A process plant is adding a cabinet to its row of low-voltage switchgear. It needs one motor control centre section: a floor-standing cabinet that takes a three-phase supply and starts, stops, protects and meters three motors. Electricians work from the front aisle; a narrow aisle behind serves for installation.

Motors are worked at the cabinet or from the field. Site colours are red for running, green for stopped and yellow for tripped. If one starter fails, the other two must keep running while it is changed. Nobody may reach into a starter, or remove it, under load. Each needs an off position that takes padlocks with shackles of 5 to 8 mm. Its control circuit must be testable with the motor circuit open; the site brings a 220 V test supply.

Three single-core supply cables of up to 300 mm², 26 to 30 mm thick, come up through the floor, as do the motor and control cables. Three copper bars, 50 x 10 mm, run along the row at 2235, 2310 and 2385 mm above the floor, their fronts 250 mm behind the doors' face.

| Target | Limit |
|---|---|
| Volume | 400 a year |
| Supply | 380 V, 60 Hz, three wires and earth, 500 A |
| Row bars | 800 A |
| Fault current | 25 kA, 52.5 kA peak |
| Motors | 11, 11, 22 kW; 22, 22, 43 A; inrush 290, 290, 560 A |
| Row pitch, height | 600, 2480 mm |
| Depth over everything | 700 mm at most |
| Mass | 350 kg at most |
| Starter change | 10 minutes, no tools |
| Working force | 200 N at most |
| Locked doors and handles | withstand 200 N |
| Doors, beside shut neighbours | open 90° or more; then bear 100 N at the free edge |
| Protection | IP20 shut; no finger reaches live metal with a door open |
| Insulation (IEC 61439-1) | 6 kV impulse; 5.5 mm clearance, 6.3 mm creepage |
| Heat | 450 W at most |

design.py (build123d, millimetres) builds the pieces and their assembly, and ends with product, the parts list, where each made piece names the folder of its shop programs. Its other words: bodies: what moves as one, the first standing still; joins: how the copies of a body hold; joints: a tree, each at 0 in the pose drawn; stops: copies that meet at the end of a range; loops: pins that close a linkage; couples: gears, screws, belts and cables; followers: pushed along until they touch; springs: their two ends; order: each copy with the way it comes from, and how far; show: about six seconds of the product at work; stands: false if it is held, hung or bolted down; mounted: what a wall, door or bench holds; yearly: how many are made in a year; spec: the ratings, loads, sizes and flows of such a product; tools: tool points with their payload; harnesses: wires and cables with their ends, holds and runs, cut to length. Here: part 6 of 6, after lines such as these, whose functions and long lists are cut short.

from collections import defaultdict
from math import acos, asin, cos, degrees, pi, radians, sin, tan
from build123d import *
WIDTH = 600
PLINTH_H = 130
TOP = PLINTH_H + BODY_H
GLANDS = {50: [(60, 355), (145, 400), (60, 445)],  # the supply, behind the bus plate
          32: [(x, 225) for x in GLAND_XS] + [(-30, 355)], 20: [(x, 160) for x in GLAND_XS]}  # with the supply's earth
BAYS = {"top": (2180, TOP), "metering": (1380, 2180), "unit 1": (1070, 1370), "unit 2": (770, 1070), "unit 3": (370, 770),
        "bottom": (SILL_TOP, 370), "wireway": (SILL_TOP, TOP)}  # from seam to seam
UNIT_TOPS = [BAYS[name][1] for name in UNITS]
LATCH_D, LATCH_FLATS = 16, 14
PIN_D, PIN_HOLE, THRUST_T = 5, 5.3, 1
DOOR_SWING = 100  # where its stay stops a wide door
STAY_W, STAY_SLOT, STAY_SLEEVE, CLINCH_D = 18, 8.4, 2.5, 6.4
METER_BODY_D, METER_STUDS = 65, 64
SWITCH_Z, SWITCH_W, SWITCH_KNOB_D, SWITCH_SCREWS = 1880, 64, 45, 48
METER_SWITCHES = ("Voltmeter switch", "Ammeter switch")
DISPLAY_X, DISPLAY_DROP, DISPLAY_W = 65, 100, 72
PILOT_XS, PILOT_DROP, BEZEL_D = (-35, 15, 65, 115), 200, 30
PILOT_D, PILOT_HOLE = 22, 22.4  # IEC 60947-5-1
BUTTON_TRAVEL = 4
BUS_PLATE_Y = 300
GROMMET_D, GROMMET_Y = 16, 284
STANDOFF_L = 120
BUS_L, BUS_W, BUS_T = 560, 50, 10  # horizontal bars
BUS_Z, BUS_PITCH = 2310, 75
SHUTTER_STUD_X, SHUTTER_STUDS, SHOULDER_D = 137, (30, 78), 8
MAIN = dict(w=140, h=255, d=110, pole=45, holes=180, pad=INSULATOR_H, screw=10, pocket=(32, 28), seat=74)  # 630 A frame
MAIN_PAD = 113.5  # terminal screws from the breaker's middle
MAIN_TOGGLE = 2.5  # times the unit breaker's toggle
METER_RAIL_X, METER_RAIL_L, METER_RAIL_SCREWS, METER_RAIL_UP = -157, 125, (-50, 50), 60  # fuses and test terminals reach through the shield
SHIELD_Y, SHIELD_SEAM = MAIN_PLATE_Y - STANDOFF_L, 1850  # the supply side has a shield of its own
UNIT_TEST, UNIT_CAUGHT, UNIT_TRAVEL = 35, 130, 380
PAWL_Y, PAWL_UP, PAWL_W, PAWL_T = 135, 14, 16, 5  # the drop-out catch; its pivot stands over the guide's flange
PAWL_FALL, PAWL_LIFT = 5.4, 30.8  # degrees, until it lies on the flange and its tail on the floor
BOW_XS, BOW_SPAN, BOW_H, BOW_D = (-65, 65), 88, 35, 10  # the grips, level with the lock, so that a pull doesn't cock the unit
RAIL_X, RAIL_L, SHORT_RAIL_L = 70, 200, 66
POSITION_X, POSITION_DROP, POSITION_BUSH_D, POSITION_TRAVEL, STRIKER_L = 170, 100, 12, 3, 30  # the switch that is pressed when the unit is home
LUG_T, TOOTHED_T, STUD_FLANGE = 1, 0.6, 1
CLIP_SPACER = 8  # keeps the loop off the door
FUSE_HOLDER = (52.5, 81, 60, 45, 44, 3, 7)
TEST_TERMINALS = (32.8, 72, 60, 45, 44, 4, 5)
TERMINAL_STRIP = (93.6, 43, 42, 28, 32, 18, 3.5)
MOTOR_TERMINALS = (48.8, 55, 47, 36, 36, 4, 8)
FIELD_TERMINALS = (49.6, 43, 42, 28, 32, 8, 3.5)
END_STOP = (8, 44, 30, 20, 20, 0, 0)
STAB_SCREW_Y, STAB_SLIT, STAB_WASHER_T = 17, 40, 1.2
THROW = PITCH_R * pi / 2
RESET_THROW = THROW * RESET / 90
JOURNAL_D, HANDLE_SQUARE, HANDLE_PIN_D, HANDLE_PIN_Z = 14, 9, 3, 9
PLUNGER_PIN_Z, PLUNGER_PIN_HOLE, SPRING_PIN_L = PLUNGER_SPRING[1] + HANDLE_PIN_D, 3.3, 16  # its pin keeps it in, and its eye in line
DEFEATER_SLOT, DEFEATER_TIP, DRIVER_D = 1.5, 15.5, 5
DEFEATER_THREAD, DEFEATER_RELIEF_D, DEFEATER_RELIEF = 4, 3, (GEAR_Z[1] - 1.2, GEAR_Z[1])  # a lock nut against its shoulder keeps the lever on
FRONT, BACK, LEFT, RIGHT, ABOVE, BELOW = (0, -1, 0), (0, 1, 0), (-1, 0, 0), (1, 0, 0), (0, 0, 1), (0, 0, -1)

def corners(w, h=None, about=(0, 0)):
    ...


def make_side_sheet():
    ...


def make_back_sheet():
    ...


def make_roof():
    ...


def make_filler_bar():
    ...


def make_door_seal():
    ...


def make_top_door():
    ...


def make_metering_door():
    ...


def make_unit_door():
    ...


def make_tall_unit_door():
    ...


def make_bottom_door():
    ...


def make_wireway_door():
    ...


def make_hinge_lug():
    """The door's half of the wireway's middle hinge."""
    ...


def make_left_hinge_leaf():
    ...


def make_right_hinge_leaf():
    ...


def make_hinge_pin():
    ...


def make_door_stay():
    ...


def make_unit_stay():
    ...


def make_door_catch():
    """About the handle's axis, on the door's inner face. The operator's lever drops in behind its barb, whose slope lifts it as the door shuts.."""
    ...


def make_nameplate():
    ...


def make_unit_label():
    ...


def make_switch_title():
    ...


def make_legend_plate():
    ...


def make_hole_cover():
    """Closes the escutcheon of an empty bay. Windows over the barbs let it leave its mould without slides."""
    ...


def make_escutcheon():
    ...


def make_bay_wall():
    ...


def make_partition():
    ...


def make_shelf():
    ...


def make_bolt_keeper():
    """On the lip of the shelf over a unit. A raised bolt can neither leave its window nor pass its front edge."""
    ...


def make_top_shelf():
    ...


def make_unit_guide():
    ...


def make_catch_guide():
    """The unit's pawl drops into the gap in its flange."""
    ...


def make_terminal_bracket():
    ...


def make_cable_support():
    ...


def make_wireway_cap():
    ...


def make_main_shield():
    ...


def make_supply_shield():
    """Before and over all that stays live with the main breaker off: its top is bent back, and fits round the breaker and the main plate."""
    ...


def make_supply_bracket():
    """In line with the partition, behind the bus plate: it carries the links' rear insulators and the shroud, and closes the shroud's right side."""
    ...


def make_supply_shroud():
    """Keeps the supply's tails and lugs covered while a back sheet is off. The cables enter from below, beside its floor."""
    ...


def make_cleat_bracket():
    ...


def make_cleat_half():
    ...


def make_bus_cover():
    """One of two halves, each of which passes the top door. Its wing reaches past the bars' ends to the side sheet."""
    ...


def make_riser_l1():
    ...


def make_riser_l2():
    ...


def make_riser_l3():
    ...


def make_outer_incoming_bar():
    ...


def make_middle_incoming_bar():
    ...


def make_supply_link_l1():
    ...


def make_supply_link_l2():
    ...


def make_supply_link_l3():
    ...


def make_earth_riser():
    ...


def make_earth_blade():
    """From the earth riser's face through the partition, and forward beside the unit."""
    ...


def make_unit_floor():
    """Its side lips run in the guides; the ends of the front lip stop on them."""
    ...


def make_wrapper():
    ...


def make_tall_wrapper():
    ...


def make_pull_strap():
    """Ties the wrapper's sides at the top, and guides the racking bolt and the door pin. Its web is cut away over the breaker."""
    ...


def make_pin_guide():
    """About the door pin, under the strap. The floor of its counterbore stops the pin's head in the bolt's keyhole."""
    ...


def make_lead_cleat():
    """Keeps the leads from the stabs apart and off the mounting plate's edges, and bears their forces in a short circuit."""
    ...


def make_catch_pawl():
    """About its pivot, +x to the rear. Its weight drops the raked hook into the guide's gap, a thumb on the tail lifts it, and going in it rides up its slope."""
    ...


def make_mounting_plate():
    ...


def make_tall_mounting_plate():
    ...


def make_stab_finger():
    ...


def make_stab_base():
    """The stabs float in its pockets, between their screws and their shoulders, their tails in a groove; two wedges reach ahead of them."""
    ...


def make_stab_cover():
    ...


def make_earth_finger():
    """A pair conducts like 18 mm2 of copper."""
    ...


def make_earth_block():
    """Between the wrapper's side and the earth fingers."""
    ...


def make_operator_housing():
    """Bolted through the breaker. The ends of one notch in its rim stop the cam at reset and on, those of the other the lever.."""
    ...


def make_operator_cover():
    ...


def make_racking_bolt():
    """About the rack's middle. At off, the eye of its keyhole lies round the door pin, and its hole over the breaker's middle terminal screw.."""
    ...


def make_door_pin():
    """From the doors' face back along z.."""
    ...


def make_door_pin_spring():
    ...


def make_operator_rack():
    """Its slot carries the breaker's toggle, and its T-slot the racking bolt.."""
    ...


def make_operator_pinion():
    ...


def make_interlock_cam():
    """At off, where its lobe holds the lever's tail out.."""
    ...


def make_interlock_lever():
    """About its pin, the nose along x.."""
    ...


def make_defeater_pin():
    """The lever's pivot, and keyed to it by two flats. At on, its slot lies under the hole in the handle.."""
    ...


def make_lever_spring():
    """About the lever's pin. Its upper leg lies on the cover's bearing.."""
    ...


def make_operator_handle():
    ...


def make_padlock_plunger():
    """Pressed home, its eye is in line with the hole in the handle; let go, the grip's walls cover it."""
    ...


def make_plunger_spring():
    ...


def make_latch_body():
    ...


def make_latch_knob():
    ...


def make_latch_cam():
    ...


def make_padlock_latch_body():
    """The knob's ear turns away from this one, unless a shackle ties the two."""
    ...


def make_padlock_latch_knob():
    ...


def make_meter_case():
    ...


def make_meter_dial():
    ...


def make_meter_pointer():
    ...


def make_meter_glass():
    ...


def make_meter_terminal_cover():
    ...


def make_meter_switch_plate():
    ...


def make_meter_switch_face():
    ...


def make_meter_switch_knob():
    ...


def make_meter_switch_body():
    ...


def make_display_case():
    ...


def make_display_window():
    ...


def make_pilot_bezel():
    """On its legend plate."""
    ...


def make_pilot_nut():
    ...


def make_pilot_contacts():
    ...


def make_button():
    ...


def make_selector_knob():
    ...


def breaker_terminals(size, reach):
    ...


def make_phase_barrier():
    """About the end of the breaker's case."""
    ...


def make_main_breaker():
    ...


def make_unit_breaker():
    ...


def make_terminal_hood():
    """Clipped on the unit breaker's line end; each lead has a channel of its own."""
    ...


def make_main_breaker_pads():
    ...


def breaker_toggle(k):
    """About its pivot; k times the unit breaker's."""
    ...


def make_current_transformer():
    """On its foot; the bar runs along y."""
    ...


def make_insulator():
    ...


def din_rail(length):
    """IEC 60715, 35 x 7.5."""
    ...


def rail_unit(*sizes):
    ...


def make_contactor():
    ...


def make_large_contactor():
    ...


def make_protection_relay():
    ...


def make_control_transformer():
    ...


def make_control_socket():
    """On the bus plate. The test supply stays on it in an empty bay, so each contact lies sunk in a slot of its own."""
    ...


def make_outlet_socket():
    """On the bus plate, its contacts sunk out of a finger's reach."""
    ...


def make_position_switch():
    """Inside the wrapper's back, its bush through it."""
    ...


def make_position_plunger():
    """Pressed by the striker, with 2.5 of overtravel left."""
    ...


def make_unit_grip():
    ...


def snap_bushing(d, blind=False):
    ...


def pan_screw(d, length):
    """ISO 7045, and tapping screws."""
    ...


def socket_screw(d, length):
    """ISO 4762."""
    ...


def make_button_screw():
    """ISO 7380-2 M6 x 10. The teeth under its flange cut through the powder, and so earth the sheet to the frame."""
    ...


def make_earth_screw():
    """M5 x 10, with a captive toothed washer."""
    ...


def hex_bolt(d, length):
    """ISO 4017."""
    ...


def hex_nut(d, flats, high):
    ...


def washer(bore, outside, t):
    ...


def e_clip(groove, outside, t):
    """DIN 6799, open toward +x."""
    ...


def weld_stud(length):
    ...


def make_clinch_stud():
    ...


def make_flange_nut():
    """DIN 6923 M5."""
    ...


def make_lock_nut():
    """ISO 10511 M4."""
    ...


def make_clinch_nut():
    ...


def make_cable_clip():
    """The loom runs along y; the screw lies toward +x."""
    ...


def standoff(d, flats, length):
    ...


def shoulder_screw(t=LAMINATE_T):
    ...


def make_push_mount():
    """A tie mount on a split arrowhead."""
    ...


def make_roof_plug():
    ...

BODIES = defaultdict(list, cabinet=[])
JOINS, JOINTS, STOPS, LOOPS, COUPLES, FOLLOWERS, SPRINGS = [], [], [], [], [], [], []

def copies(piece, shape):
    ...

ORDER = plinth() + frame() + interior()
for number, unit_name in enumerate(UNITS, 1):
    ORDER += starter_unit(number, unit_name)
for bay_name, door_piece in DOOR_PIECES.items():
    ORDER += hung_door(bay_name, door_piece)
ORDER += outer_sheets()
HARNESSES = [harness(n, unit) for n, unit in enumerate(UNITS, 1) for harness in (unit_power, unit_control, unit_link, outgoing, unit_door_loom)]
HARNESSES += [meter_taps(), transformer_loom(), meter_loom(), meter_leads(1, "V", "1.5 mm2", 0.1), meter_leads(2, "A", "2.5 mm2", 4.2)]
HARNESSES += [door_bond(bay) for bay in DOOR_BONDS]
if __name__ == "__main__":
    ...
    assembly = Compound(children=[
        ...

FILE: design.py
        *copies("Clinch stud M5", make_clinch_stud()),  # Clinch stud M5
        *copies("Toothed washer M5", washer(5.3, 10, TOOTHED_T)),  # Toothed washer M5
        *copies("Short rail", din_rail(SHORT_RAIL_L)),  # Short rail
        *copies("Rail standoff", standoff(4, 7, METER_RAIL_UP)),  # Rail standoff
        *copies("Meter rail", din_rail(METER_RAIL_L)),  # Meter rail
        *copies("Test terminals", rail_unit(*TEST_TERMINALS)),  # Test terminals
        *copies("Screw M4x8", pan_screw(4, 8)),  # Screw M4x8
        *copies("End stop", rail_unit(*END_STOP)),  # End stop
        *copies("Fuse holder", rail_unit(*FUSE_HOLDER)),  # Fuse holder
        *copies("Main breaker", make_main_breaker()),  # Main breaker
        *copies("Main breaker pads", make_main_breaker_pads()),  # Main breaker pads
        *copies("Phase barrier", make_phase_barrier()),  # Phase barrier
        *copies("Main breaker toggle", breaker_toggle(MAIN_TOGGLE)),  # Main breaker toggle
        *copies("Cap screw M5x80", socket_screw(5, 80)),  # Cap screw M5x80
        *copies("Insulator", make_insulator()),  # Insulator
        *copies("Bolt M8x12", hex_bolt(8, 12)),  # Bolt M8x12
        *copies("Outer incoming bar", make_outer_incoming_bar()),  # Outer incoming bar
        *copies("Middle incoming bar", make_middle_incoming_bar()),  # Middle incoming bar
        *copies("Current transformer", make_current_transformer()),  # Current transformer
        *copies("Conical washer M10", washer(10.5, 23, 2.5)),  # Conical washer M10
        *copies("Cap screw M10x25", socket_screw(10, 25)),  # Cap screw M10x25
        *copies("Riser L1", make_riser_l1()),  # Riser L1
        *copies("Riser L2", make_riser_l2()),  # Riser L2
        *copies("Riser L3", make_riser_l3()),  # Riser L3
        *copies("Bolt M8x40", hex_bolt(8, 40)),  # Bolt M8x40
        *copies("Conical washer M4", washer(4.3, 9, 1)),  # Conical washer M4
        *copies("Partition", make_partition()),  # Partition
        *copies("Push mount", make_push_mount()),  # Push mount
        *copies("Grommet", snap_bushing(GROMMET_D)),  # Grommet
        *copies("Supply link L1", make_supply_link_l1()),  # Supply link L1
        *copies("Supply link L2", make_supply_link_l2()),  # Supply link L2
        *copies("Supply link L3", make_supply_link_l3()),  # Supply link L3
        *copies("Bolt M10x40", hex_bolt(10, 40)),  # Bolt M10x40
        *copies("Nut M10", hex_nut(10, 16, 8.4)),  # Nut M10
        *copies("Supply bracket", make_supply_bracket()),  # Supply bracket
        *copies("Supply shroud", make_supply_shroud()),  # Supply shroud
        *copies("Cleat bracket", make_cleat_bracket()),  # Cleat bracket
        *copies("Cleat half", make_cleat_half()),  # Cleat half
        *copies("Bolt M6x60", hex_bolt(6, 60)),  # Bolt M6x60
        *copies("Cable support", make_cable_support()),  # Cable support
        *copies("Earth riser", make_earth_riser()),  # Earth riser
        *copies("Earth blade", make_earth_blade()),  # Earth blade
        *copies("Bay wall", make_bay_wall()),  # Bay wall
        *copies("Cable clip", make_cable_clip()),  # Cable clip
        *copies("Terminal bracket", make_terminal_bracket()),  # Terminal bracket
        *copies("Wireway cap", make_wireway_cap()),  # Wireway cap
        *copies("Motor terminals", rail_unit(*MOTOR_TERMINALS)),  # Motor terminals
        *copies("Field terminals", rail_unit(*FIELD_TERMINALS)),  # Field terminals
        *copies("Shelf", make_shelf()),  # Shelf
        *copies("Unit guide", make_unit_guide()),  # Unit guide
        *copies("Catch guide", make_catch_guide()),  # Catch guide
        *copies("Bolt keeper", make_bolt_keeper()),  # Bolt keeper
        *copies("Unit stay", make_unit_stay()),  # Unit stay
        *copies("Stay sleeve", washer(5.3, SHOULDER_D, STAY_SLEEVE)),  # Stay sleeve
        *copies("Flange nut M5", make_flange_nut()),  # Flange nut M5
        *copies("Clinch nut M5", make_clinch_nut()),  # Clinch nut M5
        *copies("Top shelf", make_top_shelf()),  # Top shelf
        *copies("Door seal", make_door_seal()),  # Door seal
        *copies("Standoff", standoff(5, 10, STANDOFF_L)),  # Standoff
        *copies("Long standoff", standoff(5, 10, BUS_PLATE_Y - SHIELD_Y)),  # Long standoff
        *copies("Supply shield", make_supply_shield()),  # Supply shield
        *copies("Main shield", make_main_shield()),  # Main shield
        *copies("Bus cover", make_bus_cover()),  # Bus cover
        *copies("Filler bar", make_filler_bar()),  # Filler bar
        *copies("Cap screw M4x25", socket_screw(4, 25)),  # Cap screw M4x25
        *copies("Unit floor", make_unit_floor()),  # Unit floor
        *copies("Wrapper", make_wrapper()),  # Wrapper
        *copies("Pull strap", make_pull_strap()),  # Pull strap
        *copies("Pin guide", make_pin_guide()),  # Pin guide
        *copies("Unit grip", make_unit_grip()),  # Unit grip
        *copies("Bolt M5x10", hex_bolt(5, 10)),  # Bolt M5x10
        *copies("Catch pawl", make_catch_pawl()),  # Catch pawl
        *copies("Pawl screw", shoulder_screw(PAWL_T)),  # Pawl screw
        *copies("Door pin", make_door_pin()),  # Door pin
        *copies("Door pin spring", make_door_pin_spring()),  # Door pin spring
        *copies("Stab base", make_stab_base()),  # Stab base
        *copies("Stab finger", make_stab_finger()),  # Stab finger
        *copies("Screw M5x12", pan_screw(5, 12)),  # Screw M5x12
        *copies("Conical washer M5", washer(5.3, 11, STAB_WASHER_T)),  # Conical washer M5
        *copies("Stab cover", make_stab_cover()),  # Stab cover
        *copies("Tapping screw 4.2x13", pan_screw(4.2, 13)),  # Tapping screw 4.2x13
        *copies("Control transformer", make_control_transformer()),  # Control transformer
        *copies("Tapping screw 4.2x9.5", pan_screw(4.2, 9.5)),  # Tapping screw 4.2x9.5
        *copies("Control socket", make_control_socket()),  # Control socket
        *copies("Outlet socket", make_outlet_socket()),  # Outlet socket
        *copies("Earth block", make_earth_block()),  # Earth block
        *copies("Earth finger", make_earth_finger()),  # Earth finger
        *copies("Screw M5x20", pan_screw(5, 20)),  # Screw M5x20
        *copies("Position switch", make_position_switch()),  # Position switch
        *copies("Position plunger", make_position_plunger()),  # Position plunger
        *copies("Position nut", hex_nut(POSITION_BUSH_D, 14, 3)),  # Position nut
        *copies("Mounting plate", make_mounting_plate()),  # Mounting plate
        *copies("Lead cleat", make_lead_cleat()),  # Lead cleat
        *copies("Device rail", din_rail(RAIL_L)),  # Device rail
        *copies("Contactor", make_contactor()),  # Contactor
        *copies("Protection relay", make_protection_relay()),  # Protection relay
        *copies("Terminal strip", rail_unit(*TERMINAL_STRIP)),  # Terminal strip
        *copies("Unit breaker", make_unit_breaker()),  # Unit breaker
        *copies("Terminal hood", make_terminal_hood()),  # Terminal hood
        *copies("Unit breaker toggle", breaker_toggle(1)),  # Unit breaker toggle
        *copies("Screw M6x10", pan_screw(6, 10)),  # Screw M6x10
        *copies("Operator housing", make_operator_housing()),  # Operator housing
        *copies("Operator rack", make_operator_rack()),  # Operator rack
        *copies("Racking bolt", make_racking_bolt()),  # Racking bolt
        *copies("Operator pinion", make_operator_pinion()),  # Operator pinion
        *copies("Interlock lever", make_interlock_lever()),  # Interlock lever
        *copies("Interlock cam", make_interlock_cam()),  # Interlock cam
        *copies("Defeater pin", make_defeater_pin()),  # Defeater pin
        *copies("Lever spring", make_lever_spring()),  # Lever spring
        *copies("Operator handle", make_operator_handle()),  # Operator handle
        *copies("Spring pin", washer(1.8, HANDLE_PIN_D, SPRING_PIN_L)),  # Spring pin
        *copies("Padlock plunger", make_padlock_plunger()),  # Padlock plunger
        *copies("Plunger spring", make_plunger_spring()),  # Plunger spring
        *copies("Lock nut M4", make_lock_nut()),  # Lock nut M4
        *copies("Operator cover", make_operator_cover()),  # Operator cover
        *copies("Tapping screw 2.9x13", pan_screw(2.9, 13)),  # Tapping screw 2.9x13
        *copies("Latch body", make_latch_body()),  # Latch body
        *copies("Latch knob", make_latch_knob()),  # Latch knob
        *copies("Latch nut", hex_nut(LATCH_D, 20, 4)),  # Latch nut
        *copies("Latch cam", make_latch_cam()),  # Latch cam
        *copies("Padlock latch body", make_padlock_latch_body()),  # Padlock latch body
        *copies("Padlock latch knob", make_padlock_latch_knob()),  # Padlock latch knob
        *copies("Padlock latch nut", hex_nut(LATCH_D, 20, 4)),  # Padlock latch nut
        *copies("Padlock latch cam", make_latch_cam()),  # Padlock latch cam
        *copies("Tall wrapper", make_tall_wrapper()),  # Tall wrapper
        *copies("Tall mounting plate", make_tall_mounting_plate()),  # Tall mounting plate
        *copies("Large contactor", make_large_contactor()),  # Large contactor
        *copies("Large unit breaker", make_unit_breaker()),  # Large unit breaker
        *copies("Large unit breaker toggle", breaker_toggle(1)),  # Large unit breaker toggle
        *copies("Large breaker hood", make_terminal_hood()),  # Large breaker hood
        *copies("Earth screw", make_earth_screw()),  # Earth screw
        *copies("Top door", make_top_door()),  # Top door
        *copies("Nameplate", make_nameplate()),  # Nameplate
        *copies("Screw M3x6", pan_screw(3, 6)),  # Screw M3x6
        *copies("Left hinge leaf", make_left_hinge_leaf()),  # Left hinge leaf
        *copies("Right hinge leaf", make_right_hinge_leaf()),  # Right hinge leaf
        *copies("Washer M5", washer(5.3, 10, THRUST_T)),  # Washer M5
        *copies("Hinge pin", make_hinge_pin()),  # Hinge pin
        *copies("E-clip 4", e_clip(4, 9, 0.7)),  # E-clip 4
        *copies("Metering door", make_metering_door()),  # Metering door
        *copies("Earth stud", weld_stud(12)),  # Earth stud
        *copies("Clip stud", weld_stud(20)),  # Clip stud
        *copies("Clip spacer", washer(5.3, 10, CLIP_SPACER)),  # Clip spacer
        *copies("Door stay", make_door_stay()),  # Door stay
        *copies("Stay screw", shoulder_screw()),  # Stay screw
        *copies("Meter case", make_meter_case()),  # Meter case
        *copies("Meter dial", make_meter_dial()),  # Meter dial
        *copies("Meter pointer", make_meter_pointer()),  # Meter pointer
        *copies("Meter glass", make_meter_glass()),  # Meter glass
        *copies("Meter terminal cover", make_meter_terminal_cover()),  # Meter terminal cover
        *copies("Nut M4", hex_nut(4, 7, 3.2)),  # Nut M4
        *copies("Voltmeter switch body", make_meter_switch_body()),  # Voltmeter switch body
        *copies("Ammeter switch body", make_meter_switch_body()),  # Ammeter switch body
        *copies("Voltmeter switch knob", make_meter_switch_knob()),  # Voltmeter switch knob
        *copies("Ammeter switch knob", make_meter_switch_knob()),  # Ammeter switch knob
        *copies("Switch title", make_switch_title()),  # Switch title
        *copies("Voltmeter switch plate", make_meter_switch_plate()),  # Voltmeter switch plate
        *copies("Ammeter switch plate", make_meter_switch_plate()),  # Ammeter switch plate
        *copies("Voltmeter switch face", make_meter_switch_face()),  # Voltmeter switch face
        *copies("Ammeter switch face", make_meter_switch_face()),  # Ammeter switch face
        *copies("Screw M4x16", pan_screw(4, 16)),  # Screw M4x16
        *copies("Unit door", make_unit_door()),  # Unit door
        *copies("Door catch", make_door_catch()),  # Door catch
        *copies("Display case", make_display_case()),  # Display case
        *copies("Escutcheon", make_escutcheon()),  # Escutcheon
        *copies("Hole cover", make_hole_cover()),  # Hole cover
        *copies("Tapping screw 2.9x9.5", pan_screw(2.9, 9.5)),  # Tapping screw 2.9x9.5
        *copies("Unit label", make_unit_label()),  # Unit label
        *copies("Display window", make_display_window()),  # Display window
        *copies("Selector bezel", make_pilot_bezel()),  # Selector bezel
        *copies("Selector knob", make_selector_knob()),  # Selector knob
        *copies("Legend plate", make_legend_plate()),  # Legend plate
        *copies("Selector nut", make_pilot_nut()),  # Selector nut
        *copies("Selector contacts", make_pilot_contacts()),  # Selector contacts
        *copies("Button bezel", make_pilot_bezel()),  # Button bezel
        *copies("Red button", make_button()),  # Red button
        *copies("Button nut", make_pilot_nut()),  # Button nut
        *copies("Button contacts", make_pilot_contacts()),  # Button contacts
        *copies("Green button", make_button()),  # Green button
        *copies("Yellow button", make_button()),  # Yellow button
        *copies("Tall unit door", make_tall_unit_door()),  # Tall unit door
        *copies("Bottom door", make_bottom_door()),  # Bottom door
        *copies("Wireway door", make_wireway_door()),  # Wireway door
        *copies("Hinge lug", make_hinge_lug()),  # Hinge lug
        *copies("Side sheet", make_side_sheet()),  # Side sheet
        *copies("Button screw M6x10", make_button_screw()),  # Button screw M6x10
        *copies("Back sheet", make_back_sheet()),  # Back sheet
        *copies("Roof", make_roof()),  # Roof
        *copies("Roof plug", make_roof_plug()),  # Roof plug
    ])


# ================================================================ Product

GREY, BLUE, NAVY, WHITE = "#b6b9b6 paint", "#17277e paint", "#12123c plastic", "#f0f1e8 plastic"
PITCH = {3: 0.5, 4: 0.7, 5: 0.8, 6: 1, 8: 1.25, 10: 1.5, 12: 1.75}


def made(material, finish, *names, **more):
    return {name: {"folder": name.lower().replace(" ", "_"), "material": material, "finish": finish, **more} for name in names}


def bought(name, material, finish, grams, *threads):
    return {"bought": name, "material": material, "finish": finish, "grams": grams, **({"threads": list(threads)} if threads else {})}


def thread(male, d, z0, z1, at=(0, 0), pitch=None):
    return {"male": male, "d": d, "pitch": pitch or PITCH[d], "from": [*at, z0], "to": [*at, z1]}


def switch_pieces(kind, name):
    return {kind + " plate": bought(name, "ABS", NAVY, 18), kind + " face": bought(name, "acrylic", "white plastic", 7), kind + " knob": bought(name, "PA6", "#1a1a58 plastic", 25),
            kind + " body": bought(name, "PA6", "black plastic", 200, *(thread(False, 4, -2, -14, at) for at in corners(SWITCH_SCREWS)))}

def standoff_piece(d, length, grams, insulating=False):
    kind, material, finish = ("insulating, with brass ends", V0 + " with brass inserts", "black plastic") if insulating else ("steel", "zinc steel", "zinc steel")
    return bought(f"hexagon standoff M{d} x {length}, male and female, {kind}", material, finish, grams, thread(True, d, 0, -7), thread(False, d, length, length - 10))


def breaker_pieces(case, hood, name):
    return {case: bought(name, "BMC", "dark grey plastic", 790), case + " toggle": bought(name, V0, "black plastic", 4), hood: bought(name, "PC V0", "dark grey plastic", 24)}


def pilot_pieces(kind, name):
    return {kind + " bezel": bought(name, "PA6", "#e4e6ea plastic", 12, thread(True, PILOT_D, -3, -14, pitch=1.5)),
            kind + " nut": bought(name, "PA6", "grey plastic", 3, thread(False, PILOT_D, -3, -8, pitch=1.5)),
            kind + " contacts": bought(name, "PA6", "grey plastic", 30)}


LATCH = "quarter-turn cam latch with knob, 16 mm double-D, grip 27.5"
PADLOCK_LATCH = LATCH + ", with ears for a padlock, shackle 5 to 8 mm"
METER = "wide-angle analogue panel meter 80 x 80 (600 V, or 600/5 A), with terminal cover"
VOLTMETER_SWITCH = "voltmeter cam switch 0, L1-L2, L2-L3, L3-L1, break before make, 10 A 600 V, plate 64 x 64"
AMMETER_SWITCH = "ammeter cam switch 0, L1, L2, L3, make before break, shorts the idle transformers, 10 A 600 V, plate 64 x 64"
MAIN_BREAKER = "moulded-case breaker 3-pole 630 A frame, set to 500 A, 50 kA, with phase barriers"
UNIT_BREAKER, LARGE_UNIT_BREAKER = (f"moulded-case breaker 3-pole 125 A frame, {amps} A, for motor starting, instantaneous trip {12 * amps} A, 25 kA current-limiting, "
                                    "IP20 box terminals, with line terminal hood" for amps in (50, 75))  # the motors' inrush is 290 and 560 A; the relays guard against overload
POSITION_SWITCH = "plunger position switch, bush M12, two separate changeover contacts 10 A 500 V, break before make, covered terminals"
DISPLAY = "display of the motor protection relay, 72 x 72, RJ45"
BUTTON = "lit push button 22 mm, momentary, raised, one contact, LED 220 V"  # the green one's breaks, the others' make
SELECTOR = "selector switch 22 mm, local and remote, maintained, 1 NO + 1 NC"
V0 = "PA6-GF30 V0"

PIECES = {
    **made("mild steel S235", BLUE, "Plinth front", "Plinth rear", "Plinth side", "Plinth splice", "Anchor foot"),
    **made("steel DC01", GREY, "Left post", "Right post", "Rear post", "Mullion", "Frame rail", "Sill", "Side sheet", "Back sheet", "Roof",
           "Top door", "Metering door", "Unit door", "Tall unit door", "Bottom door", "Wireway door", "Hinge lug", "Door catch"),
    **made("galvanised steel DX51D", "zinc steel", "Depth member", "Gland plate", "Bus plate", "Bay wall", "Partition", "Top shelf", "Terminal bracket",
           "Cable support", "Wireway cap", "Bus end cover", "Main plate", "Supply bracket", "Mounting plate", "Tall mounting plate"),
    **made("steel DC01", "zinc steel", "Shelf", "Unit guide", "Catch guide", "Unit floor", "Wrapper", "Tall wrapper", "Pull strap",
           "Racking bolt", "Door stay", "Unit stay", "Interlock cam"),
    **made("mild steel S235", "zinc steel", "Left hinge leaf", "Right hinge leaf", "Bolt keeper", "Catch pawl", "Cleat bracket", "Pin guide"),
    **made("mild steel S235", GREY, "Stay pad"),
    **made("cold-heading steel C10C", "zinc steel", "Hinge pin"),
    **made("free-cutting steel 11SMnPb30", "zinc steel", "Operator pinion", "Door pin"),
    **made("free-cutting steel 11SMnPb30", "zinc steel", "Defeater pin", threads=[thread(True, DEFEATER_THREAD, DEFEATER_TIP, DEFEATER_RELIEF[0])]),
    **made("free-cutting steel 11SMnPb30", "blackened steel", "Padlock plunger"),
    **made("aluminium 6063-T6", "aluminium", "Filler bar"),
    **made("foam", "dark grey foam", "Door seal"),
    **made("acrylic", WHITE, "Nameplate", "Unit label", "Switch title"),
    **made("ABS", WHITE, "Legend plate"),
    **made("PC V0", "clear", "Main shield", "Supply shield", "Supply shroud", "Bus cover"),
    **made("copper ETP", "copper", *(f"{bar} L{k}" for bar in ("Horizontal bar", "Riser", "Supply link") for k in (1, 2, 3)),
           "Bus link", "Outer incoming bar", "Middle incoming bar", "Earth bar", "Earth riser"),
    **made("copper ETP", "tin", *(f"Vertical bar L{k}" for k in (1, 2, 3)), "Earth blade", "Earth block"),
    **made("GPO-3 laminate", "#a8322a plastic", "Bus brace", "Brace cap", "Barrier cover", "Shutter", "Stab cover", "Cleat half", "Lead cleat"),
    **made("SMC", "#8c3a2c plastic", "Bus barrier"),
    **made("BMC", "black plastic", "Stab base"),
    **made("phosphor bronze", "silver", "Stab finger", "Earth finger"),
    **made("stainless spring steel 301", "stainless steel", "Interlock lever", "Lever spring", "Shutter spring", "Plunger spring", "Door pin spring"),
    **made("PC-ABS V0", "#9aa6b8 plastic", "Escutcheon", "Hole cover"),
    **made(V0, "#c2cad8 plastic", "Operator housing", "Operator cover"),
    **made(V0, "#a9b2c2 plastic", "Operator handle"),
    **made("zinc", "zinc", "Operator rack"),  # greased
    "Latch body": bought(LATCH, "zinc", NAVY, 30, thread(True, LATCH_D, 0, -27, pitch=1)),
    "Latch knob": bought(LATCH, "PA6", NAVY, 20),
    "Latch nut": bought(LATCH, "zinc steel", "zinc steel", 5, thread(False, LATCH_D, 0, 4, pitch=1)),
    "Latch cam": bought(LATCH, "zinc steel", "zinc steel", 14),
    "Padlock latch body": bought(PADLOCK_LATCH, "zinc", NAVY, 39, thread(True, LATCH_D, 0, -27, pitch=1)),
    "Padlock latch knob": bought(PADLOCK_LATCH, "zinc", NAVY, 75),
    "Padlock latch nut": bought(PADLOCK_LATCH, "zinc steel", "zinc steel", 5, thread(False, LATCH_D, 0, 4, pitch=1)),
    "Padlock latch cam": bought(PADLOCK_LATCH, "zinc steel", "zinc steel", 14),
    "Meter case": bought(METER, "PC V0", NAVY, 300, *(thread(True, 4, 0, -12, at) for at in corners(METER_STUDS))),
    "Meter dial": bought(METER, "aluminium", "white paint", 11),
    "Meter pointer": bought(METER, "aluminium", "black paint", 0.2),
    "Meter glass": bought(METER, "acrylic", "clear", 8),
    "Meter terminal cover": bought(METER, "PC V0", "black plastic", 10),
    **switch_pieces(METER_SWITCHES[0], VOLTMETER_SWITCH),
    **switch_pieces(METER_SWITCHES[1], AMMETER_SWITCH),
    "Display case": bought(DISPLAY, "PC V0", "#2e3a92 plastic", 120),
    "Display window": bought(DISPLAY, "PC", "#12145e plastic", 3),
    **pilot_pieces("Selector", SELECTOR),
    "Selector knob": bought(SELECTOR, "PA6", "black plastic", 7),
    **pilot_pieces("Button", BUTTON),
    "Red button": bought(BUTTON, "PC", "#b3244e plastic", 3),
    "Green button": bought(BUTTON, "PC", "#12837f plastic", 3),
    "Yellow button": bought(BUTTON, "PC", "#dcb23c plastic", 3),
    "Main breaker": bought(MAIN_BREAKER, "BMC", "dark grey plastic", 5000),
    "Main breaker pads": bought(MAIN_BREAKER, "silver-plated copper", "silver", 330, *(thread(False, MAIN["screw"], MAIN["pad"], MAIN["pad"] - 8, at) for at in breaker_terminals(MAIN, MAIN_PAD))),
    "Main breaker toggle": bought(MAIN_BREAKER, V0, "black plastic", 60),
    "Phase barrier": bought(MAIN_BREAKER, "PA6 V0", "black plastic", 17),
    **breaker_pieces("Unit breaker", "Terminal hood", UNIT_BREAKER),
    **breaker_pieces("Large unit breaker", "Large breaker hood", LARGE_UNIT_BREAKER),
    "Position switch": bought(POSITION_SWITCH, V0, "black plastic", 50, thread(True, POSITION_BUSH_D, 0, -13, pitch=1)),
    "Position plunger": bought(POSITION_SWITCH, "stainless steel 303", "stainless steel", 6),
    "Position nut": bought(POSITION_SWITCH, "zinc steel", "zinc steel", 1.3, thread(False, POSITION_BUSH_D, 0, 3, pitch=1)),
    "Unit grip": bought("bow handle, 10 round, 88 centres, 35 high, tapped M5", "aluminium", "aluminium", 28, *(thread(False, 5, 0, 12, (side * BOW_SPAN / 2, 0)) for side in (-1, 1))),
    "Current transformer": bought("current transformer 600/5 A, 5 VA, window 31 x 11, with foot", "PC V0 with iron and copper", "black plastic", 330),
    "Insulator": bought("busbar insulator 40 high M8", "BMC with brass inserts", "red plastic", 79, thread(False, 8, 40, 26), thread(False, 8, 0, 14)),
    "Device rail": bought("DIN rail 35 x 7.5, slotted, 200 long", "zinc steel", "zinc steel", 65),
    "Meter rail": bought("DIN rail 35 x 7.5, slotted, 125 long", "zinc steel", "zinc steel", 41),
    "Short rail": bought("DIN rail 35 x 7.5, slotted, 66 long", "zinc steel", "zinc steel", 22),
    "Contactor": bought("contactor 3-pole 25 A, coil 220 V AC, 2 NO + 2 NC, two clamps a pole", V0, "light grey plastic", 400),
    "Large contactor": bought("contactor 3-pole 65 A, coil 220 V AC, 2 NO + 2 NC, two clamps a pole", V0, "light grey plastic", 900),
    "Protection relay": bought("electronic motor protection relay 0.5 to 60 A, 220 V, window type", V0, "dark grey plastic", 330),
    "Fuse holder": bought("fuse holder 3-pole for rail, with fuses 10x38 500 V, 2 A or 0.5 A", V0, "white plastic", 190),
    "Test terminals": bought("row of 4 current transformer test terminals 6 mm2, with shorting and isolating slides", V0, "grey plastic", 110),
    "Terminal strip": bought("row of 18 rail terminals 2.5 mm2 24 A, 1 to 4, 5 to 7 and 12 to 13 bridged, 8 and 9 earthed on the rail", V0, "grey plastic", 132),
    "Motor terminals": bought("row of 3 rail terminals 16 mm2 76 A and an earth terminal", V0, "grey plastic", 130),
    "Field terminals": bought("row of 8 rail terminals 4 mm2, with a plug-in link from 1 to 2, 7 and 8 with isolating fuse levers 5x20 1 A", V0, "grey plastic", 85),  # a field stop takes the link's place
    "End stop": bought("end clamp for 35 mm rail", V0, "dark grey plastic", 8),
    "Control transformer": bought("control transformer 380/220 V 100 VA", "iron and copper", "dark grey paint", 1700),
    "Control plug": bought("drawer control connector 16-way 10 A 500 V, moving half, shrouded blades", V0, "black plastic", 130),
    "Control socket": bought("drawer control connector 16-way 10 A 500 V, fixed half, sunk female contacts IP20, two clamps a way", V0, "black plastic", 160),
    "Outlet plug": bought("drawer power connector 3-pole 125 A 690 V, moving half, blades", V0, "black plastic", 130),
    "Outlet socket": bought("drawer power connector 3-pole 125 A 690 V, fixed half, sunk female contacts IP20", V0, "black plastic", 170),
    **{f"Gland M{d}": bought(f"nylon cable gland M{d} x 1.5 with locknut", "PA6", "grey plastic", 1.5 * d, thread(True, d, 0, -10, pitch=1.5)) for d in GLANDS},
    **{f"Gland nut M{d}": bought(f"nylon cable gland M{d} x 1.5 with locknut", "PA6", "grey plastic", d / 8, thread(False, d, 0, 6, pitch=1.5)) for d in GLANDS},
    "Grommet": bought("nylon snap bushing for a 16 mm hole, 2 mm panel", "PA6", "black plastic", 0.7),
    "Access plug": bought("nylon snap-in blanking plug for a 40 mm hole, 2 mm panel", "PA6", "black plastic", 4),
    "Tie mount": bought("self-adhesive cable tie mount 19 x 19", "PA6", "white plastic", 0.8),
    "Push mount": bought("push-in cable tie mount 19 x 19, arrowhead for a 6.5 mm hole, panel to 2 mm", "PA6", "white plastic", 1),
    "Cable clip": bought("nylon P-clip 13 mm, 12 wide, M5, black", "PA6", "black plastic", 1.4),
    "Weld nut M12": bought("hexagon weld nut DIN 929 M12", "mild steel S235", GREY, 14, thread(False, 12, 0, 10)),
    "Roof plug": bought("nylon blanking screw M12", "PA6", "grey plastic", 2.5, thread(True, 12, 0, -12)),
    "Earth stud": bought("weld stud M5 x 12, ISO 13918 PT", "mild steel S235", "copper plated steel", 2, thread(True, 5, 2, 12)),
    "Clip stud": bought("weld stud M5 x 20, ISO 13918 PT", "mild steel S235", "copper plated steel", 3, thread(True, 5, 2, 20)),
    "Clip spacer": bought("round spacer 10 x 5.3 x 8", "aluminium", "aluminium", 1.2),
    "Stay sleeve": bought("round spacer 8 x 5.3 x 2.5", "stainless steel 303", "stainless steel", 0.6),
    "Flange nut M5": bought("serrated flange nut DIN 6923 M5", "zinc steel", "zinc steel", 1.8, thread(False, 5, 0, 5)),
    "Toothed washer M5": bought("toothed lock washer DIN 6798 A 5.3", "spring steel", "zinc steel", 0.25),
    "Earth screw": bought("pan head earthing screw M5 x 10 with captive toothed washer", "zinc steel", "zinc steel", 3, thread(True, 5, 0, TOOTHED_T - 10)),
    "Button screw M6x10": bought("flanged button head earthing screw M6 x 10, serrated under the flange to cut through paint", "zinc steel", "zinc steel", 4.2, thread(True, 6, 0, -10)),
    "Standoff": standoff_piece(5, STANDOFF_L, 15, insulating=True),
    "Long standoff": standoff_piece(5, BUS_PLATE_Y - SHIELD_Y, 21, insulating=True),
    "Rail standoff": standoff_piece(4, METER_RAIL_UP, 20),
    "Striker": standoff_piece(5, STRIKER_L, 20),
    **dict.fromkeys(("Shutter screw", "Stay screw", "Plug screw"), bought("low-head shoulder screw M5, shoulder 8 x 3.6, with locking patch", "stainless steel 303", "stainless steel", 5, thread(True, 5, 0, -6))),
    "Pawl screw": bought("low-head shoulder screw M5, shoulder 8 x 5.6, with locking patch", "stainless steel 303", "stainless steel", 6, thread(True, 5, 0, -6)),
    "Spring anchor": bought("spring anchor post 21 long, stud M4", "stainless steel 303", "stainless steel", 5, thread(True, 4, 0, -5)),
    "Shutter anchor": bought("spring anchor post 18 long, tapped M3", "stainless steel 303", "stainless steel", 3.3, thread(False, 3, 0, 6)),
    "Spring pin": bought("spring pin ISO 8752 3 x 16", "spring steel", "blackened steel", 0.6),
    "Conical washer M4": bought("conical spring washer DIN 6796 4", "spring steel", "zinc steel", 0.4),
    "Conical washer M5": bought("conical spring washer DIN 6796 5", "spring steel", "zinc steel", 0.7),
    "Conical washer M8": bought("conical spring washer DIN 6796 8", "spring steel", "zinc steel", 3),
    "Conical washer M10": bought("conical spring washer DIN 6796 10", "spring steel", "zinc steel", 6.5),
    **{f"Screw {size}": {"bought": f"ISO7045 {size}"} for size in ("M3x6", "M4x8", "M4x16", "M5x10", "M5x12", "M5x20", "M6x10")},
    **{f"Tapping screw {size}": {"bought": f"TAPPING {size}"} for size in ("2.9x9.5", "2.9x13", "4.2x9.5", "4.2x13")},
    **{f"Cap screw {size}": {"bought": f"ISO4762 {size}"} for size in ("M4x25", "M5x80", "M10x25")},
    **{f"Bolt {size}": {"bought": f"ISO4017 {size}"} for size in ("M5x10", "M6x12", "M6x60", "M8x12", "M8x25", "M8x40", "M8x75", "M10x40", "M12x25")},
    **{f"Nut {size}": {"bought": f"ISO4032 {size}"} for size in ("M4", "M5", "M8", "M10", "M12")},
    **{f"Washer {size}": {"bought": f"ISO7089 {size}"} for size in ("M5", "M6", "M12")},
    "E-clip 4": {"bought": "DIN6799 4"},
    "Lock nut M4": {"bought": "ISO10511 M4"},
    "Clinch nut M5": {"bought": "CLINCH M5"},
    "Clinch stud M5": {"bought": "STUD M5x12"},
    "Countersunk screw M3x8": {"bought": "ISO10642 M3x8"},
}

FAULT_KA = 25
FAULT_FORCE = round(0.2 * (2.1 * FAULT_KA) ** 2 * BUS_L / BUS_PITCH)  # on a horizontal bar, at the peak of a short circuit
OPENED = [bay for bay in BAYS if bay != "unit 2"]

product = {
    "name": "Motor control centre section",
    "yearly": 400,
    "pieces": PIECES,
    "bodies": dict(BODIES),
    "joins": JOINS,
    "joints": JOINTS,
    "stops": STOPS,
    "loops": LOOPS,
    "couples": COUPLES,
    "followers": FOLLOWERS,
    "springs": SPRINGS,
    "order": ORDER,
    "harnesses": HARNESSES,
    "stands": False,
    "mounted": [f"Anchor foot-{k}" for k in (1, 2, 3, 4)],  # four M12 floor anchors; without them it tips at 8 degrees with doors open and units drawn
    "show": [
        {"move": {"handle 1": 90, "handle 2": 90, "handle 3": 90, "meter switch 1": 90, "meter switch 2": 90}, "seconds": 0.9},
        {"move": {"start 1": BUTTON_TRAVEL, "selector 2": 90}, "seconds": 0.4},
        {"move": {"start 1": 0, "handle 1": 0, "handle 3": 0} | {j["name"]: 90 for j in JOINTS if j["name"].rpartition(" latch ")[0] in OPENED}, "seconds": 0.9},
        {"move": {f"{bay} door": DOOR_SWING for bay in OPENED}, "seconds": 1.6},
        {"move": {"lock 1": 90}, "seconds": 0.4},
        {"move": {"unit 1": UNIT_CAUGHT}, "seconds": 1.6},
        {"move": {"pawl 1": -PAWL_FALL}, "seconds": 0.2},
    ],
    "spec": {
        "size": [WIDTH, None, TOP],
        "grams": 250000,
        "volts": 380, "amps": 500, "hz": 60, "ka": FAULT_KA, "bil_kv": 6, "watts_lost": 350, "cooling": "AN", "ip": "IP20",
        "swap": {"pull": list(FRONT), "grip": "Unit grip-1", "release": "lock 1", "live": False, "tools": False},
        "mates": [
            ["Device rail-1", "DIN rail"],
            ["Contactor-1", "DIN foot"],
            ["Supply link L2-1", "bar end 30"],
            ["Horizontal bar L1-1", "bar end 50"],
            ["Unit door-1", "22 mm hole", [PILOT_XS[1], 0, UNIT_TOPS[0] - PILOT_DROP], list(FRONT)],
            ["Unit door-1", "cutout 72", [DISPLAY_X, 0, UNIT_TOPS[0] - DISPLAY_DROP], list(FRONT)],
            *(["Gland plate-1", f"gland hole M{d}", [*places[0], PLINTH_H], list(BELOW)] for d, places in GLANDS.items()),
        ],
        "loads": [{"on": "Horizontal bar L2-1", "newtons": FAULT_FORCE, "way": list(ABOVE)}],
        "work": [{"drive": "handle 1", "by": "hand", "out": "rack 1", "travel": round(THROW + RESET_THROW, 1), "newtons": 100}],
    },
}
